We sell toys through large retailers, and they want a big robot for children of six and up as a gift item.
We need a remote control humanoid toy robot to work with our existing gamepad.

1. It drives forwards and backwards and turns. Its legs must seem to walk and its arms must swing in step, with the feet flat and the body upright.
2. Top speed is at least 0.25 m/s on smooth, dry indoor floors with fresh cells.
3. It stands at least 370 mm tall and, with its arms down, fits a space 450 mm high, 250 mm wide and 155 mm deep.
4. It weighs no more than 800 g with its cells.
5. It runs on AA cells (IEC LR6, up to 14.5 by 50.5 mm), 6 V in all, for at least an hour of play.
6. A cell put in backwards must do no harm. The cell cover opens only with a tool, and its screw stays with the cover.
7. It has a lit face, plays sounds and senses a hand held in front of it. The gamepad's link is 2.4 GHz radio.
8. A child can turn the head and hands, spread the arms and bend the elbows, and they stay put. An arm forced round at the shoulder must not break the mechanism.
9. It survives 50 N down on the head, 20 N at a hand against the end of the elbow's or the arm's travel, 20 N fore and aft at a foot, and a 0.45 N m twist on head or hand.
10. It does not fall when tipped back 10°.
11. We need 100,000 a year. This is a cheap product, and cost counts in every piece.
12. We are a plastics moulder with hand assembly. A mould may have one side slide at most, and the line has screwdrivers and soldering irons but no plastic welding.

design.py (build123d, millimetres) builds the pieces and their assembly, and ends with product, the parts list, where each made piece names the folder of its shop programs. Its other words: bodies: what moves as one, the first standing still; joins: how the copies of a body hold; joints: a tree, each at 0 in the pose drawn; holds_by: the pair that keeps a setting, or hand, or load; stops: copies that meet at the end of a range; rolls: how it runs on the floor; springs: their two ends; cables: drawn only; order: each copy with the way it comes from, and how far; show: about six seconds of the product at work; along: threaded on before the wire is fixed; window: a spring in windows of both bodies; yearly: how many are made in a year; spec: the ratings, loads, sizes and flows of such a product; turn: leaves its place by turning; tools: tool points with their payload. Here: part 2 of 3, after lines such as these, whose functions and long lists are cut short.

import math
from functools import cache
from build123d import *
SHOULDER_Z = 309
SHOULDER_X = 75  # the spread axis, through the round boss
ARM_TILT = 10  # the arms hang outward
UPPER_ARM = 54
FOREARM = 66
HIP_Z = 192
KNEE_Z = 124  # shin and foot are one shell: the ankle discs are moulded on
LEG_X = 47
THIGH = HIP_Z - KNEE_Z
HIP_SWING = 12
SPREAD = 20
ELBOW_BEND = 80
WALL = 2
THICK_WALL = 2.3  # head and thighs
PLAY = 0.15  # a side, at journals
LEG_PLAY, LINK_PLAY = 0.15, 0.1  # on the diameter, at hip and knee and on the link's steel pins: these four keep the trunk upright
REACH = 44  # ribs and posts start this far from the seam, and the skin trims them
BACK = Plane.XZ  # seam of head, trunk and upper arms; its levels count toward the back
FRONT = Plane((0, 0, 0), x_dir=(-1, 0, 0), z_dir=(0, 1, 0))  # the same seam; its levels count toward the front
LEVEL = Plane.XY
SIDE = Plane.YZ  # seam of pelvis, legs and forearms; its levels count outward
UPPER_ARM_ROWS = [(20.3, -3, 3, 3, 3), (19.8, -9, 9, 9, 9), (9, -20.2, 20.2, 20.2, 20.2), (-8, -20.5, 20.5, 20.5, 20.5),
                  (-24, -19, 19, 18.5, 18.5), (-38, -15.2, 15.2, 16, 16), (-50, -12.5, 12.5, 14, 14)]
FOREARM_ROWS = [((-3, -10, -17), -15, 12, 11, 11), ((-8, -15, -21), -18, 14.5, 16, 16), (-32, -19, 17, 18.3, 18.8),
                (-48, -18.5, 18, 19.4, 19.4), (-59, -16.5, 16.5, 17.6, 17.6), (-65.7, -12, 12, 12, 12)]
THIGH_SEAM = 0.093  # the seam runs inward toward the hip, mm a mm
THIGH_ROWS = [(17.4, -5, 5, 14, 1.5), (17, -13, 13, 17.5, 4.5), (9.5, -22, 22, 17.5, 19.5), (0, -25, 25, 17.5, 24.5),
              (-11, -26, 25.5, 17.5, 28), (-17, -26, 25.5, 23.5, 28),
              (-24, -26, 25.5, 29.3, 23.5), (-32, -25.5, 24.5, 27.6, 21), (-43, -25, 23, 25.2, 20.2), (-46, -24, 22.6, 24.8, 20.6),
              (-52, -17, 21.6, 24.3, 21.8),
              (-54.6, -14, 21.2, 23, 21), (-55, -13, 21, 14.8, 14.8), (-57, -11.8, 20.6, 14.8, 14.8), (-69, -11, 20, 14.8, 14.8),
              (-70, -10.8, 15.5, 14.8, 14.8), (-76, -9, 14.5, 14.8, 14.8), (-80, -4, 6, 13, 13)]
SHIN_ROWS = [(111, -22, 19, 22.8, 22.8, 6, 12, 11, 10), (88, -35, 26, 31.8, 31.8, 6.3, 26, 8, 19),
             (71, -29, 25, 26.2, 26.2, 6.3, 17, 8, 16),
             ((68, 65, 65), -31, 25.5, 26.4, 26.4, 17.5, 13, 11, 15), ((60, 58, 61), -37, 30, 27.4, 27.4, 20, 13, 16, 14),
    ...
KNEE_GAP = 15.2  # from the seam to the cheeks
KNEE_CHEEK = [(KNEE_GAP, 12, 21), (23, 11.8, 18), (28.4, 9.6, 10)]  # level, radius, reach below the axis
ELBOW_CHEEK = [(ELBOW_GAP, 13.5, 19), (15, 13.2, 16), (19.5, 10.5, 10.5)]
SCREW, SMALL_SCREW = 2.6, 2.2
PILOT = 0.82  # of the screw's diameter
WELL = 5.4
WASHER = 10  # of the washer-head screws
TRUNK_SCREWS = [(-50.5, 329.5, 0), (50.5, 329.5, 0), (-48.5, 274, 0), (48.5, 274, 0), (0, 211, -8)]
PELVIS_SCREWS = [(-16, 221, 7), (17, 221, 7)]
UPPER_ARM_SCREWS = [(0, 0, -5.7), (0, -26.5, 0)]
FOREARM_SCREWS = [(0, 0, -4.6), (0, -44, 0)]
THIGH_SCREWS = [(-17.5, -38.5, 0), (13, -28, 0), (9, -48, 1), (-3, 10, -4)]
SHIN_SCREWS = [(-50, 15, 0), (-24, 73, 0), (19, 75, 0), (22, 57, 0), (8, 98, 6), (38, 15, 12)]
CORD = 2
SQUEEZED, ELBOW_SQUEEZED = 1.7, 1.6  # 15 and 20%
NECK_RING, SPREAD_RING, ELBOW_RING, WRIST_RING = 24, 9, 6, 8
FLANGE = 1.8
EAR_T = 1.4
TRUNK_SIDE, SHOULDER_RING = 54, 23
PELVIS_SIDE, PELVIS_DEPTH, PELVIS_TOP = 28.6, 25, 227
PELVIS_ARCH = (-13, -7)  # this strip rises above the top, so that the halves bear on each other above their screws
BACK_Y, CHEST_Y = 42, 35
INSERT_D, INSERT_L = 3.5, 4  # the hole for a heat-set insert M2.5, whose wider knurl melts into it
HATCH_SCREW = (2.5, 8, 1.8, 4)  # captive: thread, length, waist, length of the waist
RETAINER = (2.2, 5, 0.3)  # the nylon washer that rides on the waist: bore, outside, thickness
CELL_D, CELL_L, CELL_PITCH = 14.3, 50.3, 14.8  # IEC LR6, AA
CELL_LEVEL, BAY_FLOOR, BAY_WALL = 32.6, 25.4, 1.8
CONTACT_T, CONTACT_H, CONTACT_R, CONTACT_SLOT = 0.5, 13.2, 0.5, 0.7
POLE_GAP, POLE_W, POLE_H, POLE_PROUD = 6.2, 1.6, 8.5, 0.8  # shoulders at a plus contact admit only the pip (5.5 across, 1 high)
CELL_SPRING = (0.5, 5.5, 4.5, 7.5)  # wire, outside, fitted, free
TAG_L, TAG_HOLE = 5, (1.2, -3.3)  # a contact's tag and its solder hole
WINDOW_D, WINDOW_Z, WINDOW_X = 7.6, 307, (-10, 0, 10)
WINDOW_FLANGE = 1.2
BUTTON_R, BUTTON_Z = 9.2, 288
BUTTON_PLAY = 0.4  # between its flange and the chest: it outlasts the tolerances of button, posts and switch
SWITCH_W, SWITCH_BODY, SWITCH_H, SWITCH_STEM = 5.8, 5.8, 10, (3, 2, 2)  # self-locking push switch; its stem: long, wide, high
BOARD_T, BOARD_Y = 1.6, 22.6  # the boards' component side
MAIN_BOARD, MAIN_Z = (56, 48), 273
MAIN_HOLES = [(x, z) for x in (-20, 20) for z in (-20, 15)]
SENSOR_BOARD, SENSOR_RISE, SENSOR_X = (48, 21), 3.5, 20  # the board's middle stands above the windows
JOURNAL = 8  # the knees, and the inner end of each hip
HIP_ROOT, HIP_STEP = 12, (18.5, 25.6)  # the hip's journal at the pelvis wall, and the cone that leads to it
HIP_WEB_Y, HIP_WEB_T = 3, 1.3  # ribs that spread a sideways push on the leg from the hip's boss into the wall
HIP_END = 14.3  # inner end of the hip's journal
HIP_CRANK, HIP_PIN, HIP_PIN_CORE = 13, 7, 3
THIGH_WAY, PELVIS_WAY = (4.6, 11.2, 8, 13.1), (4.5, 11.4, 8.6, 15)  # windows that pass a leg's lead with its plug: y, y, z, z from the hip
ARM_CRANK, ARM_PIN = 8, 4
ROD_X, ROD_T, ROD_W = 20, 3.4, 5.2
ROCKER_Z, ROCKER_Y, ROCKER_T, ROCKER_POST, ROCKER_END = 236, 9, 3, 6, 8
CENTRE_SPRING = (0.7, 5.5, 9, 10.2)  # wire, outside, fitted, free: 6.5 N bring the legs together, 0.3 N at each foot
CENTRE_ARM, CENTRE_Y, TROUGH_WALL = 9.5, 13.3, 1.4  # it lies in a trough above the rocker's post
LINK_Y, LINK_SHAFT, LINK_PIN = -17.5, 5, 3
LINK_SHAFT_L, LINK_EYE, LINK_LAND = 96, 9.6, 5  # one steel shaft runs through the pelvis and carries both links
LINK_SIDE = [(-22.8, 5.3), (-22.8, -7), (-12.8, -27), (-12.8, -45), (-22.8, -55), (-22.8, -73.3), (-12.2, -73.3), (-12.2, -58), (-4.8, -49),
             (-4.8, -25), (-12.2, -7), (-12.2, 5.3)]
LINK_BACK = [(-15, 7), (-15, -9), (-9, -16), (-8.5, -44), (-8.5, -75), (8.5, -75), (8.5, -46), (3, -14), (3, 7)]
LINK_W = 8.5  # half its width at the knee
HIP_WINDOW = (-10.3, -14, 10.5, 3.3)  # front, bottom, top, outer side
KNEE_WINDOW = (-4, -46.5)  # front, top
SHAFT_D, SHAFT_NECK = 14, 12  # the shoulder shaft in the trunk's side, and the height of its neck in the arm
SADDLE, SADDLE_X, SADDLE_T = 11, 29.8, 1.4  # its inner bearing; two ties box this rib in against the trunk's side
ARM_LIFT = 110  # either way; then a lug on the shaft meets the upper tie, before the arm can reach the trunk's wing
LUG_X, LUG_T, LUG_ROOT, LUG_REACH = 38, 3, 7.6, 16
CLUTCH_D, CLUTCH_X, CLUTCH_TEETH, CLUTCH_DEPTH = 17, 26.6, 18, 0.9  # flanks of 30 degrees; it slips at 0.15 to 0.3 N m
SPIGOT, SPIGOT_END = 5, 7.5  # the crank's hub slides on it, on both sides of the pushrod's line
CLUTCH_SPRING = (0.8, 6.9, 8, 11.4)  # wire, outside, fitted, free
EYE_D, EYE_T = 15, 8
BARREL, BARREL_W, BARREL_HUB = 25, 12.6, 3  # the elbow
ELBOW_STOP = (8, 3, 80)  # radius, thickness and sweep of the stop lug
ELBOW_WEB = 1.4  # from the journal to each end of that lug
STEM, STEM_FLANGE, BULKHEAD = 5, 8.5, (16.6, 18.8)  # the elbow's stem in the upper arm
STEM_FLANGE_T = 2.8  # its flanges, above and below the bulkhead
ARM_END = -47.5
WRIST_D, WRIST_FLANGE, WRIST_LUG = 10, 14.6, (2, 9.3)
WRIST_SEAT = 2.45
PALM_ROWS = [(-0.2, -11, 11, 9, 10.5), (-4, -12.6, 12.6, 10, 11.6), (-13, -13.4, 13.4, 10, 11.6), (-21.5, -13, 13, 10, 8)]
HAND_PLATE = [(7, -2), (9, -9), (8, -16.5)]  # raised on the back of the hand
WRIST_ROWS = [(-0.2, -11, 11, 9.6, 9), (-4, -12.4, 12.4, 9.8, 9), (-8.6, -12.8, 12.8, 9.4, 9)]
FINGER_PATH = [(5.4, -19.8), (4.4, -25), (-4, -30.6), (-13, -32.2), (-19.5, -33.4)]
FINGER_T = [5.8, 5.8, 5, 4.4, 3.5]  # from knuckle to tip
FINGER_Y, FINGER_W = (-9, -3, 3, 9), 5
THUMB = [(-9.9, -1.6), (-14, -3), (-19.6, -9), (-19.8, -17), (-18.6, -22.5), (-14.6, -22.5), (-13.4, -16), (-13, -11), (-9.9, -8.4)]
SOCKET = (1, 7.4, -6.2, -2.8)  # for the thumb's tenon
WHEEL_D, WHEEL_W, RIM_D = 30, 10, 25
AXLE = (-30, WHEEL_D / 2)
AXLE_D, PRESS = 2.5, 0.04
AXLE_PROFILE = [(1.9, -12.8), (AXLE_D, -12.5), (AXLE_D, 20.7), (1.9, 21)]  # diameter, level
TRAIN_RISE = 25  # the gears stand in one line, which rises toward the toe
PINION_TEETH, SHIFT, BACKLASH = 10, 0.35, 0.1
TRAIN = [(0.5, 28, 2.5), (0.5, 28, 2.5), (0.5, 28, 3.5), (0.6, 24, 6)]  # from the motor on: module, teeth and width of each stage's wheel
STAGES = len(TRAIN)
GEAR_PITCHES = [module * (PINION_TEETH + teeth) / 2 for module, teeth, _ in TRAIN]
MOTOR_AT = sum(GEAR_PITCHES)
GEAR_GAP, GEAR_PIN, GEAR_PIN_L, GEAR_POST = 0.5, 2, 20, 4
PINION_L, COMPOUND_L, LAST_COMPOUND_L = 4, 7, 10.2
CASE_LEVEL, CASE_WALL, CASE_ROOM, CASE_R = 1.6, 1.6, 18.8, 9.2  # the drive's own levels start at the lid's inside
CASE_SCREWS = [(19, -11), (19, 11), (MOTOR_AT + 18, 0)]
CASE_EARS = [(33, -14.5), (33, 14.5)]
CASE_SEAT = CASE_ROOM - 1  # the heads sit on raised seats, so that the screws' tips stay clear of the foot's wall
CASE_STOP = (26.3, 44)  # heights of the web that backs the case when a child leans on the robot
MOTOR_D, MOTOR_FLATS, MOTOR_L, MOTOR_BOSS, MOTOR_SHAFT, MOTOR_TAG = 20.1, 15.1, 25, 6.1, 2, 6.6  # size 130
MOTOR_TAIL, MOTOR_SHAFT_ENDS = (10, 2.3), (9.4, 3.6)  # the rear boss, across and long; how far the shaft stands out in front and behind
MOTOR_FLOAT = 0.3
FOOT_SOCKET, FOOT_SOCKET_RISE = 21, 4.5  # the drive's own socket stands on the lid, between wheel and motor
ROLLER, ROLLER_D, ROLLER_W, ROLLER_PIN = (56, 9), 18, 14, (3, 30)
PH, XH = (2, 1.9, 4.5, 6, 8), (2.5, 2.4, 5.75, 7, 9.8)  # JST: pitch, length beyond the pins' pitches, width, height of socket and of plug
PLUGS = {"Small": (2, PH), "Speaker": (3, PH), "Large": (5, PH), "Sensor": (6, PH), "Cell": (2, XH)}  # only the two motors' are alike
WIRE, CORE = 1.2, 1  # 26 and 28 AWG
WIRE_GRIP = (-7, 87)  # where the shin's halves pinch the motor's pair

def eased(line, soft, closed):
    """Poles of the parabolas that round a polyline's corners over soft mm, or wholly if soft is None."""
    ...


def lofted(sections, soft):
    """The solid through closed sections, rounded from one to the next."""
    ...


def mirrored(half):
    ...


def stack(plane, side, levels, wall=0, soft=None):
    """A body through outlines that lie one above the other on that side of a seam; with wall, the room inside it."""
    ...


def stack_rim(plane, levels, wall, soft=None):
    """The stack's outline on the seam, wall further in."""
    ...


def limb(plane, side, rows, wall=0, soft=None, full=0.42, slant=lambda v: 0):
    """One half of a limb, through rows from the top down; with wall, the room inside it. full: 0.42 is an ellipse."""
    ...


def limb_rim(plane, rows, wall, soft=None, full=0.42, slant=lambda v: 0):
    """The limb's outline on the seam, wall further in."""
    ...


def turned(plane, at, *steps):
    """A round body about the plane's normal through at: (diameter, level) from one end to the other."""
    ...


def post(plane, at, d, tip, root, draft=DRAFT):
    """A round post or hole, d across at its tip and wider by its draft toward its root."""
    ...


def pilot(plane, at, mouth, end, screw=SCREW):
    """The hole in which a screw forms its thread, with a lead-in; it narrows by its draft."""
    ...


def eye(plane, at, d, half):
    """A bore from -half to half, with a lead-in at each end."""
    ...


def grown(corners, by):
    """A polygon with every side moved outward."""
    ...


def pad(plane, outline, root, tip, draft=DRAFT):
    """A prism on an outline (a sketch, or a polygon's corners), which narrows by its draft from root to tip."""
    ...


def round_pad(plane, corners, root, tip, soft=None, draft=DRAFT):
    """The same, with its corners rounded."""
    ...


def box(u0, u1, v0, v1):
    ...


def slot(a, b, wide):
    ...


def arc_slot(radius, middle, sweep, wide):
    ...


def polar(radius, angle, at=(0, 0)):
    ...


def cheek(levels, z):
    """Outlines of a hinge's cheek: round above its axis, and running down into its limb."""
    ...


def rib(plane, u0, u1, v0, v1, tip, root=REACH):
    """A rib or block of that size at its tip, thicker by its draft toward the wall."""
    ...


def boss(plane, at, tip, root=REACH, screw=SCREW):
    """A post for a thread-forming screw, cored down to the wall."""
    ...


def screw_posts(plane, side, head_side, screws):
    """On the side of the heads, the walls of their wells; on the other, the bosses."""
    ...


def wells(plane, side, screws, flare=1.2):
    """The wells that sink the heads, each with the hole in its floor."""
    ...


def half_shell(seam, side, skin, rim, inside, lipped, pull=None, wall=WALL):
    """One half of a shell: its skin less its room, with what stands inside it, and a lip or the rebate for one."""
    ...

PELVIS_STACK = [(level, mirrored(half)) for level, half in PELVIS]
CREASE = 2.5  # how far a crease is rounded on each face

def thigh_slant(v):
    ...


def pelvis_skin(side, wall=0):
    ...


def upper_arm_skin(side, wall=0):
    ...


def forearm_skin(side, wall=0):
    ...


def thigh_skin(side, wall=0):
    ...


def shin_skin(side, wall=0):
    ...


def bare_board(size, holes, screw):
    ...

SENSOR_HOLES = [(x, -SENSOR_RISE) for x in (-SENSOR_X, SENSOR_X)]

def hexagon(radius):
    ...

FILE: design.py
def make_power_button():
    """It is pressed onto the switch's stem, and its flange keeps it in the chest. Its origin lies on the flange's face."""
    long, wide, high = SWITCH_STEM
    top, seat = BUTTON_PLAY + WALL + 1, BOARD_Y + SWITCH_H - high - (CHEST_Y - WALL - BUTTON_PLAY)
    stem = grown(box(-long / 2, long / 2, -wide / 2, wide / 2), -PRESS / 2)
    with BuildPart() as button:
        add(pad(LEVEL, hexagon(BUTTON_R + 1.6), 0, -1.2, 0))
        add(pad(LEVEL, hexagon(BUTTON_R), 0, top, 1))
        chamfer(button.edges().group_by(Axis.Z)[-1], 0.5)
        add(pad(LEVEL, hexagon(BUTTON_R - 1.8), -1.2, top - 1.6, 1), mode=Mode.SUBTRACT)
        add(pad(LEVEL, grown(stem, 1.05), top - 1, seat))
        add(pad(LEVEL, stem, seat, top - 1.6, 0), mode=Mode.SUBTRACT)
    return button.part


def make_sensor_window():
    with BuildPart() as window:
        add(turned(LEVEL, (0, 0), (9.7, -WINDOW_FLANGE), (9.7, 0), (WINDOW_D, 0), (WINDOW_D - 0.1, 2.9), (WINDOW_D - 2.5, 3.4)))
        add(turned(LEVEL, (0, 0), (5.2, -WINDOW_FLANGE), (5, 1.6), (3.8, 2.1)), mode=Mode.SUBTRACT)
    return window.part


def make_sensor_baffle():
    # three black tubes that keep the emitters' light off the receiver and hold the windows in
    high = CHEST_Y - WALL - WINDOW_FLANGE - BOARD_Y
    with BuildPart() as baffle:
        add(pad(LEVEL, slot((-SENSOR_X, 0), (SENSOR_X, 0), 6.4), 0, EAR_T, 0))
        add(pad(LEVEL, slot((WINDOW_X[0], 0), (WINDOW_X[-1], 0), 10.8), 0, high))
        add([post(LEVEL, (x, 0), 8.2, high, 0) for x in WINDOW_X], mode=Mode.SUBTRACT)
        with GridLocations(2 * SENSOR_X, 0, 2, 1):
            Hole((SCREW + 0.3) / 2)
    return baffle.part


def make_main_board():
    return bare_board(MAIN_BOARD, MAIN_HOLES, SMALL_SCREW)


def make_sensor_board():
    return bare_board(SENSOR_BOARD, SENSOR_HOLES, SCREW)


def contact_outline(cells):
    """Corners of the flat plate, with its tag, that serves so many cells; it is notched for the shoulders at a plus pole."""
    wide, tongue = cells * CELL_PITCH / 2 - 0.7, POLE_GAP / 2 - 0.3
    axis = (cells - 1) * CELL_PITCH / 2
    notches = [(axis + tongue + POLE_W + 0.6, axis + tongue), (axis - tongue, axis - tongue - POLE_W - 0.6)][:cells]
    comb = [corner for a, b in notches for corner in ((a, 0), (a, POLE_H + 0.3), (b, POLE_H + 0.3), (b, 0))]
    return mirrored([(wide, CONTACT_H), (wide, 0), *comb[:-1], (comb[-1][0], -TAG_L)])


def contact_blank(cells):
    with BuildPart() as plate:
        with BuildSketch() as outline:
            Polygon(*contact_outline(cells)[::-1], align=None)
            fillet(outline.vertices(), CONTACT_R)
        extrude(amount=CONTACT_T)
    return plate.part


def make_bridge_contact():
    """Its tag is folded under the bay's floor once the plate is in its guides."""
    root = CONTACT_R - BAY_WALL - 0.05
    leg = TAG_L + root - math.pi / 2 * (CONTACT_R + CONTACT_T / 2)
    with BuildPart() as plate:
        add(contact_blank(2))
        split(bisect_by=BACK.offset(-root), keep=Keep.BOTTOM)
        revolve(plate.faces().sort_by(Axis.Y)[0], Axis((0, root, CONTACT_T + CONTACT_R), (-1, 0, 0)), 90)
        extrude(plate.faces().sort_by(Axis.Z)[-1], leg)
    return plate.part


def make_end_contact():
    """The lead that is soldered to its tag keeps it in."""
    with BuildPart() as plate:
        add(contact_blank(1))
        with Locations((0, TAG_HOLE[1])):
            Hole(TAG_HOLE[0] / 2)
    return plate.part


def coil(wire, outside, fitted, free):
    with BuildPart() as spring:
        with BuildSketch():
            Circle(outside / 2)
            Circle(outside / 2 - wire, mode=Mode.SUBTRACT)
        extrude(amount=fitted)
    return spring.part


def make_cell_spring():
    return coil(*CELL_SPRING)


# ================================================================ pelvis and walking linkage
ROD_END = (-ARM_CRANK - HIP_CRANK, SHOULDER_Z - HIP_Z)  # the hip's crank points forward, the arm's back
ROD_FORK_Z = ROCKER_Z - HIP_Z


def pelvis_openings(side):
    """The open top on each side of the arch, and the holes for the trunk's waist screw."""
    (u, v, meet), = TRUNK_SCREWS[4:]
    return [*[pad(SIDE, box(a, b, PELVIS_TOP - 0.15, PELVIS_TOP + 20), -3 * side, 32 * side)
              for a, b in ((-30, PELVIS_ARCH[0]), (PELVIS_ARCH[1], 30))],
            turned(BACK, (u, v), (WELL + 3.8, 18), (WELL + 3.8, 28)), turned(FRONT, (u, v), (SCREW + 3.5, 18), (SCREW + 3.5, 28))]


def pelvis_holes(side):
    """The hip's bearing, the slot whose ends stop the crank pin, and the window for the leg's lead."""
    play = math.degrees(PLAY / HIP_CRANK)
    small, large = JOURNAL + LEG_PLAY, HIP_ROOT + LEG_PLAY
    bore = [(small - 0.06, HIP_END), (small + 0.04, HIP_STEP[0] - 0.6), (large - 0.06, HIP_STEP[1] - 0.6),
            (large + 0.03, PELVIS_SIDE - 0.5), (HIP_ROOT + 1.2, PELVIS_SIDE), (HIP_ROOT + 1.2, PELVIS_SIDE + 1)]
    return [turned(SIDE, (0, HIP_Z), *[(d, side * x) for d, x in bore]),
            *[Pos(Z=HIP_Z) * pad(SIDE, outline, side * (PELVIS_SIDE + 1), side * (PELVIS_SIDE - 6), 0)
              for outline in (arc_slot(HIP_CRANK, 0, 2 * (HIP_SWING - play), HIP_PIN + 2 * PLAY + 0.1), box(*PELVIS_WAY))]]


def link_boss(side, bore=False):
    """The boss that seats the links' shaft, or its bore."""
    root, face = PELVIS_SIDE - 3.1, LEG_X + LINK_BACK[0][0] - 0.2
    steps = ([(LINK_SHAFT + 1.2, root - 3), (LINK_SHAFT + 1, root - 0.2), (LINK_SHAFT + 0.03, root + 0.5), (LINK_SHAFT + 0.03, face + 0.3)]
             if bore else [(LINK_SHAFT + 4, root), (LINK_SHAFT + 3.8, face)])
    return turned(SIDE, (LINK_Y, HIP_Z), *[(d, side * x) for d, x in steps])


def hip_web(y, low, high, tip, root):
    return rib(SIDE, y - HIP_WEB_T / 2, y + HIP_WEB_T / 2, low, high, tip, root)


def pelvis_half(side):
    with BuildPart() as inside:
        add(hip_web(-HIP_WEB_Y, HIP_Z - 20, PELVIS_TOP - 4, side * 0.02, side * REACH))  # it steps round two screws
        for top, level in ((HIP_Z + WASHER / 2 + 0.5, HIP_END + 1.2), (TRUNK_SCREWS[4][1] + 6, 6)):
            add(pad(SIDE, box(-2 * HIP_WEB_Y, 0, HIP_Z - 25, top), -side, side * level), mode=Mode.SUBTRACT)
        add(hip_web(PELVIS_ARCH[1] - 1.5, PELVIS_TOP - 9, PELVIS_TOP + 20, side * 0.02, side * REACH))  # it fills the arch
        add(screw_posts(SIDE, side, -1, PELVIS_SCREWS))
        add(turned(SIDE, (0, HIP_Z),
                   *[(d, side * x)
                     for d, x in ((JOURNAL + 3.6, HIP_END + 0.2), (JOURNAL + 3.7, HIP_STEP[0] - 1), (HIP_ROOT + 3.6, HIP_STEP[1] - 1),
                                  (HIP_ROOT + 4, REACH))]))
        add(hip_web(HIP_WEB_Y, HIP_Z - 20, HIP_Z + 22, side * (HIP_END + 1.2), side * REACH))
    with BuildPart() as shell:
        add(half_shell(SIDE, side, pelvis_skin, lambda wall: stack_rim(SIDE, PELVIS_STACK, wall), inside.part, side > 0))
        add(link_boss(side))
        add(pelvis_openings(side) + pelvis_holes(side) + [link_boss(side, bore=True)] + wells(SIDE, -1, PELVIS_SCREWS) * (side < 0),
            mode=Mode.SUBTRACT)
    return shell.part


def make_pelvis_right():
    return pelvis_half(1)


def make_pelvis_left():
    return pelvis_half(-1)


def make_link_shaft():
    return dowel(LINK_SHAFT, LINK_SHAFT_L)


def make_rocker():
    """A see-saw that sends one leg back as far as the other goes forward. The chest's prongs enter its trough at both ends."""
    half, wide, top = CENTRE_SPRING[2] / 2, CENTRE_SPRING[1] / 2 + PLAY, CENTRE_Y + CENTRE_SPRING[1] / 2 - ROCKER_Y
    trough = box(-half, half, CENTRE_ARM - wide, CENTRE_ARM + wide)
    with BuildPart() as rocker:
        with BuildSketch():
            Rectangle(2 * ROD_X, ROCKER_END - 0.6)
            Polygon(*mirrored([(half + 1, CENTRE_ARM - wide), (half + 4.5, 3), (half + 4.5, -3), (3, -6)])[::-1], align=None)
            with GridLocations(2 * ROD_X, 0, 2, 1):
                Circle(ROCKER_END / 2)
        extrude(amount=ROCKER_T)
        add(post(LEVEL, (0, 0), ROCKER_POST + 5, ROCKER_T + 1.5, ROCKER_T))
        add(pad(LEVEL, grown(trough, TROUGH_WALL + 0.1), 0, top))
        add([pad(LEVEL, outline, top, TROUGH_WALL) for outline in (grown(trough, 0.03), box(-half - 3, half + 3, CENTRE_ARM - 1.8, CENTRE_ARM + 1.8))],
            mode=Mode.SUBTRACT)
        add(turned(LEVEL, (0, 0), (ROCKER_POST + 0.2, 0), (ROCKER_POST + 0.2, ROCKER_T + 1.1), (ROCKER_POST + 0.8, ROCKER_T + 1.5)),
            mode=Mode.SUBTRACT)
    return rocker.part


def make_centring_spring():
    return coil(*CENTRE_SPRING)


def make_pushrod():
    """Its origin lies in its lower eye. Its fork slides along the rocker's arm as both eyes go onto their pins."""
    floor, tip, gap = ROCKER_Y - 0.4 - HIP_CRANK, ROCKER_Y + ROCKER_T + 0.3 - HIP_CRANK, ROCKER_END / 2 + 0.1
    on_shank = lambda z: (ROD_END[0] * z / ROD_END[1], z)
    prongs = [(tip, -gap - 2.6), (tip, -gap - 0.5), (tip - 0.6, -gap), (floor, -gap), (floor, gap), (tip - 0.6, gap), (tip, gap + 0.5),
              (tip, gap + 2.6)]
    with BuildPart() as rod:
        with BuildSketch(SIDE):
            add(slot((0, 0), ROD_END, ROD_W))
            Circle(HIP_PIN / 2 + 2)
            with Locations(ROD_END):
                Circle(ARM_PIN / 2 + 1.9)
            Polygon(on_shank(ROD_FORK_Z - 10), *[(y, ROD_FORK_Z + z) for y, z in prongs], on_shank(ROD_FORK_Z + 11), align=None)
        extrude(amount=ROD_T / 2, both=True, taper=1)
        for at, d in (((0, 0), HIP_PIN + 2 * PLAY), (ROD_END, ARM_PIN + 2 * PLAY)):
            add(eye(SIDE, at, d, ROD_T / 2), mode=Mode.SUBTRACT)
    return rod.part


def face_teeth():
    """A disc with V teeth that run to its middle, facing +z about z = 0; two of them mesh."""
    count, reach = 2 * CLUTCH_TEETH, CLUTCH_D / 2 + 0.5
    crown = [Vector(*polar(reach, 360 * k / count), CLUTCH_DEPTH / 2 * (-1) ** k - 0.02) for k in range(count)]
    foot = [Vector(p.X, p.Y, -3) for p in crown]
    faces = [Face(Wire.make_polygon(corners)) for k in range(count)
             for corners in ([(0, 0, -0.02), crown[k - 1], crown[k]], [crown[k - 1], foot[k - 1], foot[k], crown[k]])]
    return Solid(Shell(faces + [Face(Wire.make_polygon(foot))])).fix() & turned(LEVEL, (0, 0), (CLUTCH_D - 6, -3), (CLUTCH_D, -2.8),
                                                                                (CLUTCH_D - 0.1, 1))


def shaft_pockets():
    """They leave a web, and a solid disc in the outer bearing."""
    spans = [(SADDLE_X, SADDLE_X + 4, 2.1), (SADDLE_X + 3, TRUNK_SIDE - 2.5, 3.5), (TRUNK_SIDE + 0.5, SHOULDER_X - EYE_D / 2, 3)]
    return [pad(plane, box(*sorted((way * a, way * b)), -half, half), 10, 1, 1) for plane, way in ((BACK, 1), (FRONT, -1)) for a, b, half in spans]


def stop_lug():
    """It hangs with the arm; at the end of the lift one of its flanks lies flat on a tie."""
    lean = ARM_LIFT - 90
    root = polar(LUG_ROOT, -lean)
    outline = mirrored([(root[0] - 1.5, 0), root, (root[0] - (LUG_REACH + root[1]) * math.tan(math.radians(lean)), -LUG_REACH)])
    half = pad(SIDE, outline, LUG_X - LUG_T / 2, LUG_X + LUG_T / 2, 0)
    return [half & rib(plane, way * LUG_X - LUG_T / 2 + 0.1, way * LUG_X + LUG_T / 2 - 0.1, -20, 0, 8, 0) for plane, way in ((BACK, 1), (FRONT, -1))]


def make_shoulder_shaft():
    """It lies along x as in the right shoulder. Its clutch disc and its step bear on the two faces of the saddle."""
    neck, step = EYE_T / 2, SADDLE_X + SADDLE_T + 0.25
    with BuildPart() as shaft:
        add(Plane((CLUTCH_X, 0, 0), x_dir=(0, 1, 0), z_dir=(-1, 0, 0)) * face_teeth())
        add(turned(SIDE, (0, 0), (SPIGOT - 0.8, SPIGOT_END), (SPIGOT, SPIGOT_END + 0.4), (SPIGOT + 0.1, CLUTCH_X + 1),
                   (SADDLE, CLUTCH_X + 2), (SADDLE, step), (SHAFT_D, step + 0.05), (SHAFT_D, TRUNK_SIDE - 0.3), (SHAFT_D - 4, TRUNK_SIDE - 0.1)))
        add(stop_lug())
        for way in (1, -1):
            add(pad(BACK, box(TRUNK_SIDE - 1, SHOULDER_X - 3.5, -SHAFT_NECK / 2, SHAFT_NECK / 2), 0, way * (neck - 0.4), 1))
        add(turned(BACK, (SHOULDER_X, 0), (EYE_D - 0.2, -neck), (EYE_D, 0), (EYE_D - 0.2, neck)))
        add(turned(BACK, (SHOULDER_X, 0), (SPREAD_RING + 0.8, -neck), (SPREAD_RING + 0.3, 0.3 - neck), (SPREAD_RING + 0.2, 0),
                   (SPREAD_RING + 0.3, neck - 0.3), (SPREAD_RING + 0.8, neck)), mode=Mode.SUBTRACT)
        add(shaft_pockets() + [pilot(SIDE, (0, 0), SPIGOT_END, CLUTCH_X - 1)], mode=Mode.SUBTRACT)
    return shaft.part


def make_shoulder_crank():
    """Its teeth face +z, its pin stands on +x. The pin slides in the pushrod's eye as the teeth ride up."""
    hub, shoulder = SPIGOT_END + CLUTCH_SPRING[2] - CLUTCH_X, ROD_X + ROD_T / 2 + CLUTCH_DEPTH + 0.2 - CLUTCH_X
    tip = ROD_X - ROD_T / 2 - 1.8 - CLUTCH_X
    with BuildPart() as crank:
        add(Rot(Z=180 / CLUTCH_TEETH) * face_teeth())
        add(pad(LEVEL, slot((0, 0), (ARM_CRANK, 0), ARM_PIN + 3), -3, -0.8, 0))
        add(post(LEVEL, (0, 0), SPIGOT + 2.6, hub, -3))
        add(turned(LEVEL, (ARM_CRANK, 0), (ARM_PIN + 1.8, -3), (ARM_PIN + 1.6, shoulder), (ARM_PIN, shoulder), (ARM_PIN - 0.1, tip + 0.4),
                   (ARM_PIN - 0.9, tip)))
        add(turned(LEVEL, (0, 0), (SPIGOT + 0.3, hub), (SPIGOT + 0.3, -0.6), (SPIGOT + 0.9, -0.3), (SPIGOT + 0.9, 1)), mode=Mode.SUBTRACT)
    return crank.part


def make_clutch_spring():
    return coil(*CLUTCH_SPRING)


# ================================================================ arms; the left one's shells are the right one's mirrored
def gussets(plane, wide, tip, root):
    return [rib(plane, -u, u, -v, v, tip, root) for u, v in ((wide / 2, 0.6), (0.6, wide / 2))]


def upper_arm_openings(side):
    """The slot whose ends stop the spread, the hollow for the elbow's cheeks, and the notch for its stem."""
    low, high, neck = 180 - ARM_TILT, 180 - ARM_TILT - SPREAD, SHAFT_NECK / 2 + 0.05
    sector = [polar(r, a, polar(neck, a + turn)) for a, turn, r in ((low, 90, 14), (low, 90, 26), (high, -90, 26), (high, -90, 14))]
    return [pad(BACK, sector, -3 * side, side * (EYE_T / 2 - PLAY), 0),
            pad(SIDE, slot((0, -UPPER_ARM), (2.8, -UPPER_ARM), 2 * ELBOW_CHEEK[0][1] + 1.2), -22, 22, 0),
            pad(BACK, box(-22, 22, ARM_END - 10, ARM_END), -3 * side, 22 * side, 0),
            pad(BACK, box(-BARREL_W / 2 - 0.1, BARREL_W / 2 + 0.1, BULKHEAD[0] - UPPER_ARM - 1, BULKHEAD[1] - UPPER_ARM + 1), -3 * side,
                side * (STEM + 0.1), 0)]


def shoulder_badge():
    return pad(FRONT, slot((0, -2), (0, 2), 10.5), 24, 21.2, 10)


def upper_arm_half(side):
    meet = UPPER_ARM_SCREWS[0][2]
    with BuildPart() as inside:
        add(rib(BACK, -20, 20, BULKHEAD[0] - UPPER_ARM + 0.1, BULKHEAD[1] - UPPER_ARM - 0.1, side * 0.1, side * 20))
        if side > 0:  # the journal in the shaft's eye, and its shoulder
            add(turned(BACK, (0, 0), (SPREAD_RING - 0.8, meet), (SPREAD_RING - 0.15, meet + 0.4), (SPREAD_RING + 0.5, 26)))
            add(gussets(BACK, EYE_D - 2, EYE_T / 2, 26))
        else:  # the seat of the friction ring
            add(post(BACK, (0, 0), SPREAD_RING + 3.6, meet, -26))
            add(post(BACK, (0, 0), SPREAD_RING + 0.4, -26, meet), mode=Mode.SUBTRACT)
        add(screw_posts(BACK, side, 1, UPPER_ARM_SCREWS[side > 0:]))
    with BuildPart() as shell:
        add(half_shell(BACK, side, upper_arm_skin, lambda wall: limb_rim(BACK, UPPER_ARM_ROWS, wall), inside.part, side < 0))
        add(upper_arm_openings(side) + (wells(BACK, 1, UPPER_ARM_SCREWS) if side > 0 else [shoulder_badge()]), mode=Mode.SUBTRACT)
    return shell.part


@cache
def make_upper_arm_back_right():
    return upper_arm_half(1)


@cache
def make_upper_arm_front_right():
    return upper_arm_half(-1)


def make_upper_arm_back_left():
    return mirror(make_upper_arm_back_right(), about=SIDE)


def make_upper_arm_front_left():
    return mirror(make_upper_arm_front_right(), about=SIDE)


def make_elbow():
    """A barrel between the forearm's cheeks, with a flanged stem that the upper arm traps."""
    radius, thick, sweep = ELBOW_STOP
    low, high = BULKHEAD
    top, foot = high + 0.1 + STEM_FLANGE_T, low - 0.1 - STEM_FLANGE_T
    stem = mirrored([(STEM_FLANGE, top), (STEM_FLANGE, high + 0.1), (STEM, high + 0.1), (STEM, low - 0.1), (STEM_FLANGE, low - 0.1),
                     (STEM_FLANGE, foot), (STEM, foot), (STEM, 11)])
    with BuildPart() as elbow:
        add(turned(SIDE, (0, 0), (BARREL - 0.2, -BARREL_W / 2), (BARREL, 0), (BARREL - 0.2, BARREL_W / 2)))
        for way in (1, -1):
            add(pad(SIDE, stem, 0, way * BARREL_W / 2))
            add([post(SIDE, (0, 0), BARREL - 3.8, way, way * 8), rib(SIDE, 1.8 - STEM, STEM - 1.8, 13, high, way, way * 8)],
                mode=Mode.SUBTRACT)
        add(turned(SIDE, (0, 0), (ELBOW_RING + 3.6, -BARREL_HUB), (ELBOW_RING + 3.7, 0), (ELBOW_RING + 3.6, BARREL_HUB)))
        add(eye(SIDE, (0, 0), ELBOW_RING + 2 * PLAY, BARREL_HUB), mode=Mode.SUBTRACT)
        add(pad(SIDE, arc_slot(radius, 270, ELBOW_BEND + sweep - 1, thick + 0.3), -2, 2, 0), mode=Mode.SUBTRACT)
    return elbow.part


def mouth(levels, z, side):
    """The gap between a hinge's cheeks."""
    (gap, outline), *_ = cheek(levels, z)
    return round_pad(SIDE, grown(outline, 0.4), -3 * side, side * gap, 4)


def forearm_openings(side):
    return [mouth(ELBOW_CHEEK, 0, side), turned(LEVEL, (0, 0), (WRIST_D + 2 * PLAY, -FOREARM - 1), (WRIST_D + 2 * PLAY, 3 - FOREARM),
                                                (WRIST_RING + 2 * PLAY, 5 - FOREARM), (WRIST_RING + 2 * PLAY, 9 - FOREARM))]


def forearm_half(side):
    meet, shelf = FOREARM_SCREWS[0][2], WRIST_SEAT + FLANGE + SQUEEZED - FOREARM
    with BuildPart() as inside:
        add(screw_posts(SIDE, side, -1, FOREARM_SCREWS[1:]))
        add(rib(SIDE, -20, 20, shelf + 0.05, shelf + 1.3, side * 0.1, side * 20))
        if side < 0:  # the wrist's stops
            add([rib(SIDE, y, y + 1.4, 1 - FOREARM, shelf + 0.5, -WRIST_LUG[0] - 0.1, -20)
                 for y in (WRIST_FLANGE / 2 + 0.4, -WRIST_FLANGE / 2 - 1.8)])
    with BuildPart() as shell:
        add(half_shell(SIDE, side, forearm_skin, lambda wall: limb_rim(SIDE, FOREARM_ROWS, wall), inside.part, side > 0))
        add(forearm_openings(side), mode=Mode.SUBTRACT)
        floor = side * (ELBOW_CHEEK[-1][0] - 1)
        if side > 0:  # the elbow's journal, its shoulder and its stop lug
            add(turned(SIDE, (0, 0), (ELBOW_RING - 0.8, meet), (ELBOW_RING - 0.15, meet + 0.4), (ELBOW_RING + 0.3, floor)))
            add(gussets(SIDE, ELBOW_RING + 3.4, BARREL_HUB, floor))
            radius, thick, sweep = ELBOW_STOP
            add(pad(SIDE, arc_slot(radius, 270 - ELBOW_BEND / 2, sweep, thick + 0.4), floor, -1.5))
            half = ELBOW_WEB / 2  # two webs close lug and journal to a box, which takes the stop's torque into the cheek
            add([rib(SIDE, -radius, 0, -half, half, BARREL_HUB, floor), rib(SIDE, -half, half, -radius, 0, BARREL_HUB, floor)])
            add(pilot(SIDE, (0, 0), meet, floor - 1), mode=Mode.SUBTRACT)
        else:
            add(post(SIDE, (0, 0), ELBOW_RING + 3.6, meet, floor))
            add(wells(SIDE, -1, FOREARM_SCREWS), mode=Mode.SUBTRACT)
    return shell.part


@cache
def make_forearm_outer_right():
    return forearm_half(1)


@cache
def make_forearm_inner_right():
    return forearm_half(-1)


def make_forearm_outer_left():
    return mirror(make_forearm_outer_right(), about=SIDE)


def make_forearm_inner_left():
    return mirror(make_forearm_inner_right(), about=SIDE)


def finger(y):
    path, sections = [Vector(x, y, z) for x, z in FINGER_PATH], []
    for k, p in enumerate(path):
        across = (path[min(k + 1, len(path) - 1)] - path[max(k - 1, 0)]).normalized().cross(Vector(0, 1, 0))
        size = 0.8 if k == len(path) - 1 else 1
        corners = [(1, 0), (0.85, 1), (-0.85, 1), (-1, 0), (-0.85, -1), (0.85, -1)]
        sections.append(eased([p + Vector(0, a * size * FINGER_W / 2, 0) + across * (b * FINGER_T[k] / 2) for a, b in corners], None, True))
    return lofted(sections, None)


def hand_hollows():
    y0, y1, z0, z1 = SOCKET
    return [limb(SIDE, 1, PALM_ROWS, WALL + 0.3, full=0.7) & pad(SIDE, box(-20, 20, -30, z0 - 2.4), -3, 20),
            *[rib(SIDE, a, b, z0, z1, 8, -12) for a, b in ((y0, y1), (-y1, -y0))]]


def make_hand():
    """Its palm faces -x. Its origin lies on the wrist's axis, at the forearm's end."""
    wide, reach = WRIST_LUG
    top = WRIST_SEAT + FLANGE
    with BuildPart() as hand:
        add(limb(SIDE, 1, PALM_ROWS, full=0.7).split(SIDE))
        add(limb(SIDE, -1, WRIST_ROWS, full=0.8).split(SIDE, Keep.BOTTOM))
        add(limb(SIDE, 1, PALM_ROWS, -1.1, full=0.7) & round_pad(SIDE, mirrored(HAND_PLATE), 5, 14, 3, 3))
        add([finger(y) for y in FINGER_Y])
        add(turned(LEVEL, (0, 0), (WRIST_D, -1), (WRIST_D, WRIST_SEAT), (WRIST_FLANGE, WRIST_SEAT + 0.05), (WRIST_FLANGE, top - 0.05),
                   (WRIST_RING, top), (WRIST_RING, top + 3), (WRIST_RING - 0.8, top + 3.4)))
        add(rib(SIDE, -wide, wide, WRIST_SEAT + 0.2, top - 0.2, reach, 6))
        add(hand_hollows(), mode=Mode.SUBTRACT)
        add(turned(LEVEL, (0, 0), (WRIST_RING - 4, -0.5), (WRIST_RING - 3.7, top + 4)), mode=Mode.SUBTRACT)
    return hand.part


def thumb_pockets():
    return [post(FRONT, at, d, SOCKET[1] - 1.8, 0) for at, d in (((13.4, -6.2), 3.4), ((16.4, -11.4), 3.4), ((16.6, -17.4), 3))]


@cache
def make_thumb_right():
    """Cored from behind; its tenon is glued into one of the hand's two sockets."""
    y0, y1, z0, z1 = SOCKET
    outline = [(-x, z) for x, z in THUMB]
    with BuildPart() as thumb:
        add(stack(FRONT, 1, [(y0 + 0.3, outline), (y1 - 1, grown(outline, -0.1)), (y1 + 0.4, grown(outline, -1))], 0, 2))
        add(pad(FRONT, box(3, 11, z0 - 0.05, z1 + 0.05), y0, y1))
        add(thumb_pockets(), mode=Mode.SUBTRACT)
    return thumb.part


def make_thumb_left():
    return mirror(make_thumb_right(), about=SIDE)


# ================================================================ legs; the left one's shells are the right one's mirrored
THIGH_PLANE = Plane((0, 0, -THIGH), x_dir=(0, 1, 0), z_dir=(1, 0, THIGH_SEAM))

CASE = Plane((CASE_LEVEL, *AXLE), x_dir=(0, *polar(1, TRAIN_RISE)), z_dir=(1, 0, 0))  # of the right foot's drive


def thigh_openings(side):
    """The windows in which the link shows, behind hip and knee."""
    front, bottom, top, outer = HIP_WINDOW
    return [pad(SIDE, box(-30, front, bottom, top), -11 if side > 0 else 2, outer if side > 0 else -24),
            pad(SIDE, box(-30, KNEE_WINDOW[0], -THIGH - 16, KNEE_WINDOW[1]), -5 * side, side * (LINK_W + 0.5))]


def knee_bore(side):
    return turned(SIDE, (0, -THIGH),
                  *[(JOURNAL + d, side * x)
                    for d, x in ((LEG_PLAY - 0.13, LINK_W), (LEG_PLAY, KNEE_GAP - 1), (1.4, KNEE_GAP - 0.4), (1.4, KNEE_GAP + 1))])


def thigh_wells():
    return wells(SIDE, -1, THIGH_SCREWS, 1.8)


def hip_cores():
    """The journal's core and pilot, the crank pin's core, and the window for the leg's lead."""
    return [turned(SIDE, (0, 0), (HIP_ROOT - 4.6, -7), (HIP_ROOT - 5, HIP_STEP[1] + 1 - LEG_X), (4.1, HIP_END + 8.4 - LEG_X),
                   (PILOT * SCREW, HIP_END + 8 - LEG_X), (PILOT * SCREW - 0.16, HIP_END - 0.3 - LEG_X)),
            post(SIDE, (HIP_CRANK, 0), HIP_PIN_CORE, ROD_X - 1.5 - LEG_X, -10), pad(SIDE, grown(box(*THIGH_WAY), 0.1), -8, -18)]


def thigh_half(side):
    with BuildPart() as inside:
        add(screw_posts(SIDE, side, -1, THIGH_SCREWS))
        add(post(SIDE, (0, -THIGH), JOURNAL + 3.4, side * (LINK_W + 1), side * 20))
        if side < 0:
            add([post(SIDE, (0, 0), HIP_ROOT - 1.4, -8.2, -24), *[hip_web(y, -18, 20, -8.6, -30) for y in (-HIP_WEB_Y, HIP_WEB_Y)]])
    with BuildPart() as shell:
        add(half_shell(THIGH_PLANE, side, thigh_skin, lambda wall: limb_rim(SIDE, THIGH_ROWS, wall, full=0.58, slant=thigh_slant),
                       inside.part, side > 0, (1, 0, 0), THICK_WALL))
        if side < 0:  # the hip's journal and the crank pin
            face, end, tip = PELVIS_SIDE + 0.2 - LEG_X, HIP_END - LEG_X, ROD_X - 3.5 - LEG_X
            add(turned(SIDE, (0, 0), (HIP_ROOT + 4.4, -16), (HIP_ROOT + 4, face), (HIP_ROOT + 0.05, face),
                       (HIP_ROOT - 0.05, HIP_STEP[1] - LEG_X), (JOURNAL + 0.05, HIP_STEP[0] - LEG_X), (JOURNAL - 0.05, end + 0.5),
                       (JOURNAL - 1.1, end)))
            add(turned(SIDE, (HIP_CRANK, 0), (HIP_PIN + 0.2, -15), (HIP_PIN - 0.1, tip + 0.4), (HIP_PIN - 0.9, tip)))
            add(hip_cores() + thigh_wells(), mode=Mode.SUBTRACT)
        add(thigh_openings(side) + [knee_bore(side)], mode=Mode.SUBTRACT)
    return shell.part


@cache
def make_thigh_outer_right():
    return thigh_half(1)


@cache
def make_thigh_inner_right():
    return thigh_half(-1)


def make_thigh_outer_left():
    return mirror(make_thigh_outer_right(), about=SIDE)


def make_thigh_inner_left():
    return mirror(make_thigh_inner_right(), about=SIDE)


def link_bores():
    """Both bear on a straight land under the link's web. The upper one is blind, and keeps the shaft from sliding out."""
    face, end, upper, lower = LINK_BACK[0][0], LINK_SHAFT_L / 2 + 0.3 - LEG_X, LINK_SHAFT + LINK_PLAY, LINK_PIN + LINK_PLAY
    return [turned(SIDE, (LINK_Y, 0), (upper + 1.2, face), (upper + 0.3, face + 0.5), (upper, end - LINK_LAND), (upper, end)),
            turned(SIDE, (LINK_Y, -THIGH), (lower + 0.4, -LINK_W), (lower, -LINK_LAND / 2), (lower, LINK_LAND / 2), (lower + 0.4, LINK_W))]


@cache
def make_leg_link_right():
    """With the thigh it makes a parallelogram that keeps the sole flat. It bows round the thigh's rear screw."""
    with BuildPart() as link:
        for way in (1, -1):
            add(round_pad(SIDE, LINK_SIDE, 0, way * 16, 4))
            add(round_pad(SIDE, grown(LINK_SIDE, -1.5), way * 17, way * 0.9, 3), mode=Mode.SUBTRACT)
        add([turned(SIDE, (LINK_Y, z), (LINK_EYE - 0.4, -16), (LINK_EYE, 0), (LINK_EYE - 0.4, 16)) for z in (0, -THIGH)])
        add(link_bores(), mode=Mode.SUBTRACT)
        add(pad(BACK, LINK_BACK, 0, 30, 0), mode=Mode.INTERSECT)
    return link.part


def make_leg_link_left():
    return mirror(make_leg_link_right(), about=SIDE)


def on_case(at):
    return tuple(CASE.from_local_coords(at))[1:]


def shin_openings(side):
    """The mouth between the cheeks, the link's way in, and the windows of wheel and roller."""
    wheel = CASE_LEVEL - CASE_WALL - (WHEEL_W + 1.4 if side < 0 else -0.4)
    return [mouth(KNEE_CHEEK, KNEE_Z, side), pad(SIDE, box(-24.5, -5, KNEE_Z - 9, KNEE_Z + 8), -3 * side, side * (LINK_W + 0.3)),
            pad(SIDE, box(AXLE[0] - 12.6, AXLE[0] + 12.6, 1, 7), -3 * side, wheel),
            pad(SIDE, box(ROLLER[0] - 9.2, ROLLER[0] + 9.2, 1, 7), -3 * side, side * (ROLLER_W / 2 + 0.3))]


def knee_core(side):
    return post(SIDE, (0, KNEE_Z), JOURNAL - 3.4, side * (KNEE_CHEEK[-1][0] - WALL), side * LINK_W)


def shin_half(side):
    pin, long = ROLLER_PIN
    with BuildPart() as inside:
        add(screw_posts(SIDE, side, -1, SHIN_SCREWS))
        add([post(SIDE, ROLLER, pin + 3.4, side * (ROLLER_W / 2 + 0.3), side * REACH),
             rib(SIDE, ROLLER[0] - 1, ROLLER[0] + 1, 3, ROLLER[1], side * (ROLLER_W / 2 + 0.6), side * REACH)])
        add(turned(SIDE, ROLLER,
                   *[(d, side * x)
                     for d, x in ((pin + 0.8, ROLLER_W / 2 + 0.3), (pin + 0.2, ROLLER_W / 2 + 0.7), (pin + 0.05, long / 2 + 0.2))]),
            mode=Mode.SUBTRACT)
        y, z = WIRE_GRIP
        add(rib(SIDE, y - 3, y + 3, z - 0.7, z + 0.7, side * 0.05, side * REACH))  # grips the motor's pair
        add(pad(SIDE, box(y - WIRE / 2, y + WIRE / 2, z - 2, z + 2), 0, side * (WIRE - 0.05)), mode=Mode.SUBTRACT)
        if side > 0:  # posts and web for the gear case
            add(rib(SIDE, AXLE[0] - 0.6, AXLE[0] + 0.6, *CASE_STOP, CASE_LEVEL - CASE_WALL + 0.1))
            add([boss(SIDE, on_case(at), CASE_LEVEL + CASE_ROOM + CASE_WALL) for at in CASE_EARS])
        else:  # this ring keeps the motor in its cradle by its rear boss, clear of the shaft's end
            tip = CASE_LEVEL - CASE_WALL - MOTOR_L - MOTOR_TAIL[1] - MOTOR_FLOAT
            add(post(SIDE, on_case((MOTOR_AT, 0)), MOTOR_TAIL[0] - 1.5, tip, -REACH))
            add(post(SIDE, on_case((MOTOR_AT, 0)), MOTOR_TAIL[0] - 4.7, -REACH, tip), mode=Mode.SUBTRACT)
            top = -CASE_WALL - FOOT_SOCKET_RISE - PH[4] - MOTOR_FLOAT  # this rib keeps the plug in, and with it the socket
            add(rib(CASE, FOOT_SOCKET - 3, FOOT_SOCKET + 3, -2.3, -1.2, top, -REACH))
    with BuildPart() as shell:
        add(half_shell(SIDE, side, shin_skin, lambda wall: limb_rim(SIDE, SHIN_ROWS, wall, CREASE), inside.part, side > 0))
        add(post(SIDE, (LINK_Y, KNEE_Z), LINK_PIN + 4.4, side * 14.6, side * LINK_W))  # lug for the link's pin
        add(shin_openings(side), mode=Mode.SUBTRACT)
        add(turned(SIDE, (0, KNEE_Z),
                   *[(d, side * x)
                     for d, x in ((JOURNAL - 1.1, LINK_W + 1), (JOURNAL - 0.1, LINK_W + 1.5), (JOURNAL + 0.3, KNEE_CHEEK[-1][0] - 1))]))
        add([knee_core(side), turned(SIDE, (LINK_Y, KNEE_Z), (LINK_PIN + 0.8, side * LINK_W), (LINK_PIN + 0.03, side * (LINK_W + 0.7)),
                                     (LINK_PIN + 0.03, side * 13.1))], mode=Mode.SUBTRACT)
        if side < 0:
            add(wells(SIDE, -1, SHIN_SCREWS), mode=Mode.SUBTRACT)
    return shell.part


@cache
def make_shin_outer_right():
    return shin_half(1)


@cache
def make_shin_inner_right():
    return shin_half(-1)


def make_shin_outer_left():
    return mirror(make_shin_outer_right(), about=SIDE)


def make_shin_inner_left():
    return mirror(make_shin_inner_right(), about=SIDE)


@cache
def gear_outline(module, teeth):
    """Involute teeth at 20 degrees with rounded roots, one of them on +x. A pinion is shifted outward, a wheel inward."""
    shift, pitch = SHIFT if teeth == PINION_TEETH else -SHIFT, module * teeth / 2
    base, tip, root = pitch * math.cos(math.radians(20)), pitch + module * (0.95 + shift), pitch - module * (1.25 - shift)
    involute = lambda r: math.degrees(math.tan(a := math.acos(min(base / r, 1))) - a)
    half = lambda r: math.degrees((module * (math.pi / 2 + 2 * shift * math.tan(math.radians(20))) - BACKLASH / 2) / (2 * pitch)) + involute(pitch) - involute(r)
    foot = root + 0.35 * module
    radii = [foot, (max(foot, base) + tip) / 2, tip]
    with BuildSketch() as outline:
        with BuildLine():
            for k in range(teeth):
                up, down, onward = ([polar(r, 360 * (k + step) / teeth + way * half(r)) for r in radii]
                                    for step, way in ((0, -1), (0, 1), (1, -1)))
                ThreePointArc(*up)
                Line(up[-1], down[-1])
                ThreePointArc(*down[::-1])
                ThreePointArc(down[0], polar(root, 360 * (k + 0.5) / teeth), onward[0])
        make_face()
    return outline.sketch


GEAR_LEVELS = [1 + sum(wide + GEAR_GAP for *_, wide in TRAIN[:k]) for k in range(STAGES)]  # where each stage's wheel begins
GEAR_PLACES = [sum(GEAR_PITCHES[k + 1:]) for k in range(STAGES)]
GEAR_LENGTHS = [COMPOUND_L, COMPOUND_L, LAST_COMPOUND_L]


def make_pinion():
    with BuildPart() as pinion:
        extrude(gear_outline(TRAIN[0][0], PINION_TEETH), PINION_L)
        add(turned(LEVEL, (0, 0), (MOTOR_SHAFT + 0.4, 0), (MOTOR_SHAFT - PRESS, 0.3), (MOTOR_SHAFT - PRESS, PINION_L)), mode=Mode.SUBTRACT)
    return pinion.part


def compound(stage):
    """That stage's wheel, with the pinion of the next."""
    module, teeth, wide = TRAIN[stage]
    with BuildPart() as gear:
        extrude(gear_outline(TRAIN[stage + 1][0], PINION_TEETH), GEAR_LENGTHS[stage])
        extrude(gear_outline(module, teeth), wide)
        Hole(GEAR_PIN / 2 + 0.1)
    return gear.part


def make_compound_gear():
    return compound(0)


def make_last_compound_gear():
    return compound(STAGES - 2)


def make_axle_gear():
    (module, teeth, wide), long = TRAIN[-1], CASE_ROOM - GEAR_LEVELS[-1] - 0.2
    with BuildPart() as gear:
        extrude(gear_outline(module, teeth), wide)
        add(post(LEVEL, (0, 0), module * (teeth - 8.6), wide / 2, wide), mode=Mode.SUBTRACT)  # cored between rim and hub
        add(post(LEVEL, (0, 0), AXLE_D + 3.5, long, wide / 2))
        add(turned(LEVEL, (0, 0), (AXLE_D + 0.5, 0), (AXLE_D - PRESS, 0.3), (AXLE_D - PRESS, long)), mode=Mode.SUBTRACT)
    return gear.part


def case_outline(by):
    return slot((0, 0), (MOTOR_AT + 7, 0), 2 * (CASE_R + by))


def make_gear_case():
    """A tray, with its rim on z = 0."""
    with BuildPart() as case:
        add(pad(LEVEL, case_outline(0.25), CASE_ROOM, 0))
        add([post(LEVEL, at, 5, 0, CASE_ROOM) for at in CASE_SCREWS])
        add(pad(LEVEL, case_outline(-1.15), 0, CASE_ROOM), mode=Mode.SUBTRACT)
        with BuildSketch(LEVEL.offset(CASE_ROOM + CASE_WALL)):
            add(case_outline(0.4))
            add(slot(*CASE_EARS, 7))
            with Locations(*CASE_SCREWS):
                Circle(3)
        extrude(amount=-CASE_WALL, taper=2)
        add([post(LEVEL, at, WELL + 0.6, CASE_SEAT, CASE_ROOM, 2) for at in CASE_EARS])
        add([turned(LEVEL, at, (d, CASE_SEAT), (d, CASE_ROOM + CASE_WALL))
             for at, d in (((0, 0), AXLE_D + 0.2), *[(at, SCREW + 0.3) for at in CASE_EARS])], mode=Mode.SUBTRACT)
        for x, level, long in zip(GEAR_PLACES, GEAR_LEVELS, GEAR_LENGTHS):
            add(turned(LEVEL, (x, 0), (GEAR_POST, level + long + 0.2), (GEAR_POST + 0.2, CASE_ROOM)))
            add(post(LEVEL, (x, 0), GEAR_PIN + 0.02, CASE_ROOM + 0.65, 0), mode=Mode.SUBTRACT)
        add([pilot(LEVEL, at, 0, CASE_ROOM, SMALL_SCREW) for at in CASE_SCREWS], mode=Mode.SUBTRACT)
    return case.part


def motor_outline(by):
    with BuildSketch() as outline:
        Circle(MOTOR_D / 2 + by)
        Rectangle(MOTOR_D + 9, MOTOR_FLATS + 2 * by, mode=Mode.INTERSECT)
    return outline.sketch


def make_case_lid():
    """It carries the motor's cradle, and two cheeks that grip the drive's socket."""
    cradle = Plane((MOTOR_AT, 0, 0))
    with BuildPart() as lid:
        with BuildSketch():
            add(case_outline(0.2))
            with Locations(*CASE_SCREWS):
                Circle(3)
        extrude(amount=-CASE_WALL)
        add(pad(cradle, motor_outline(1.7), -CASE_WALL, -12))
        add(pad(cradle, motor_outline(0.15), -12, -CASE_WALL), mode=Mode.SUBTRACT)
        for x, level in list(zip(GEAR_PLACES, GEAR_LEVELS))[:-1]:
            add(turned(LEVEL, (x, 0), (GEAR_POST + 0.2, 0), (GEAR_POST, level - 0.2)))
            if level > GEAR_LEVELS[0]:  # room for the teeth of the gear before
                add(pad(LEVEL, box(x + GEAR_POST / 2 - 0.1, x + GEAR_POST, -2, 2), level, 0), mode=Mode.SUBTRACT)
            add(post(LEVEL, (x, 0), GEAR_PIN + 0.02, -0.65, level), mode=Mode.SUBTRACT)
        add(post(LEVEL, (-4, 0), 3, GEAR_LEVELS[-1] - 0.15, 0))  # takes the axle gear's thrust
        grip, ledge = socket_length(*PLUGS["Small"]) / 2 - 0.02, -CASE_WALL - FOOT_SOCKET_RISE
        add(rib(LEVEL, FOOT_SOCKET - grip - 1.3, FOOT_SOCKET + grip + 1.3, -2.2, 2.2, ledge - 3, -CASE_WALL))
        add(pad(BACK, [(FOOT_SOCKET + x, z) for x, z in mirrored([(grip - 0.95, -CASE_WALL), (grip - 0.9, ledge), (grip, ledge),
                                                                  (grip, ledge - 2.6), (grip + 0.4, ledge - 3)])], -3, 3, 0), mode=Mode.SUBTRACT)
        for at, d in (((0, 0), AXLE_D + 0.2), ((MOTOR_AT, 0), MOTOR_BOSS + 0.1), *[(at, SMALL_SCREW + 0.3) for at in CASE_SCREWS]):
            with Locations(at):
                Hole(d / 2)
    return lid.part


def make_axle():
    with BuildPart() as axle:
        add(turned(LEVEL, (0, 0), *AXLE_PROFILE))
    return axle.part


def spoked(outside, wide, bore, hub, proud):
    """A rim and a hub on a web, about z = 0."""
    with BuildPart() as wheel:
        add(turned(LEVEL, (0, 0), (outside - 0.8, -wide / 2), (outside - 0.15, 0.4 - wide / 2), (outside, 0),
                   (outside - 0.15, wide / 2 - 0.4), (outside - 0.8, wide / 2)))
        add([post(LEVEL, (0, 0), outside - 4, way, way * wide) for way in (1, -1)], mode=Mode.SUBTRACT)
        add([post(LEVEL, (0, 0), hub, way * (wide / 2 + proud), way) for way in (1, -1)])
        add(eye(LEVEL, (0, 0), bore, wide / 2 + proud), mode=Mode.SUBTRACT)
    return wheel.part


def make_wheel():
    return spoked(RIM_D, WHEEL_W, AXLE_D - PRESS, 6.5, 0.4)


def make_tyre():
    with BuildPart() as tyre:
        with BuildSketch(BACK) as section:
            bore, tread, half = RIM_D / 2 - 0.4, WHEEL_D / 2, WHEEL_W / 2  # it is stretched onto the rim
            Polygon((bore, 0), (bore + 0.06, -half), (tread - 0.06, -half), (tread, 0), (tread - 0.06, half), (bore + 0.06, half),
                    align=None)
            fillet(section.vertices().group_by(Axis.X)[-2], 1)
        revolve(axis=Axis.Z)
    return tyre.part


def make_roller():
    return spoked(ROLLER_D, ROLLER_W - 0.6, ROLLER_PIN[0] + 0.2, 6.6, 0.3)


# ================================================================ bought parts
def tapping(d, long, washer=0):
    """A cross-recessed pan head screw for plastics, with or without a washer face."""
    head, high = 1.9 * d, 0.82 * d
    face = [(washer, 0), (washer, 0.7), (head, 0.8)] if washer else [(head, 0)]
    with BuildPart() as screw:
        add(turned(LEVEL, (0, 0), (0.2 * d, -long), (d, 0.8 * d - long), (d, 0), *face, (head, 0.55 * high), (0.68 * head, high)))
        with BuildSketch(LEVEL.offset(high)):
            Rectangle(d, 0.22 * d)
            Rectangle(0.22 * d, d)
        extrude(amount=-0.55 * high, mode=Mode.SUBTRACT)
    return screw.part


def make_hatch_retainer():
    """The screw's thread is turned through it once, and can't slip back."""
    bore, outside, thick = RETAINER
    with BuildPart() as washer:
        with BuildSketch():
            Circle(outside / 2)
            Circle(bore / 2, mode=Mode.SUBTRACT)
        extrude(amount=thick)
    return washer.part


def make_hatch_screw():
    d, long, waist, neck = HATCH_SCREW
    with BuildPart() as screw:
        add(turned(LEVEL, (0, 0), (1.9, -long), (d, 0.3 - long), (d, -neck), (waist, -neck), (waist, 0), (5, 0), (5, 0.9), (2.9, 2.1)))
        with BuildSketch(LEVEL.offset(2.1)):
            Rectangle(2.4, 0.55)
            Rectangle(0.55, 2.4)
        extrude(amount=-1.2, mode=Mode.SUBTRACT)
    return screw.part


def make_hatch_insert():
    with BuildPart() as insert:
        with BuildSketch():
            Circle(INSERT_D / 2)
            Circle(1.25, mode=Mode.SUBTRACT)
        extrude(amount=-INSERT_L)
    return insert.part


def dowel(d, long):
    with BuildPart() as pin:
        add(turned(LEVEL, (0, 0), (0.8 * d, 0), (d, 0.1 * d), (d, long - 0.1 * d), (0.8 * d, long)))
    return pin.part


def ring(bore):
    with BuildPart() as o_ring:
        Torus((bore + CORD) / 2, CORD / 2)
    return o_ring.part


def make_cell():
    with BuildPart() as cell:
        add(turned(LEVEL, (0, 0), (13.5, 0), (CELL_D, 0.5), (CELL_D, 48.6), (13.5, 49.1), (5.1, 49.1), (5.1, CELL_L)))
    return cell.part


def make_motor():
    with BuildPart() as motor:
        add([pad(LEVEL, motor_outline(0), 0, 5 - MOTOR_L, 0), pad(LEVEL, motor_outline(-0.5), 5 - MOTOR_L, -MOTOR_L, 0)])
        fillet(motor.edges().group_by(Axis.Z)[-1], 0.9)
        add(turned(LEVEL, (0, 0), (MOTOR_TAIL[0], -MOTOR_L - MOTOR_TAIL[1]), (MOTOR_TAIL[0], -1), (MOTOR_BOSS, -1), (MOTOR_BOSS, CASE_WALL)))
        Hole(MOTOR_SHAFT / 2 + 0.02)
        add([pad(LEVEL, box(x - 0.2, x + 0.2, -1, 1), -MOTOR_L, -MOTOR_L - 3, 0) for x in (-MOTOR_TAG, MOTOR_TAG)])
    return motor.part


def make_motor_shaft():
    with BuildPart() as shaft:
        front, rear = MOTOR_SHAFT_ENDS
        add(turned(LEVEL, (0, 0), (MOTOR_SHAFT, -MOTOR_L - rear), (MOTOR_SHAFT, front - 0.2), (MOTOR_SHAFT - 0.4, front)))
    return shaft.part


def make_capacitor():
    """Its leads end on the motor's tags."""
    with BuildPart() as capacitor:
        with Locations((0, 7.6, 0)):
            Cylinder(2.2, 2)
        for way in (1, -1):
            add(pad(LEVEL, [(way * x, y) for x, y in ((1, 6.8), (MOTOR_TAG + 0.2, 6.8), (MOTOR_TAG + 0.2, 1), (MOTOR_TAG - 0.2, 1),
                                                      (MOTOR_TAG - 0.2, 6.4), (1, 6.4))], -0.2, 0.2, 0))
    return capacitor.part
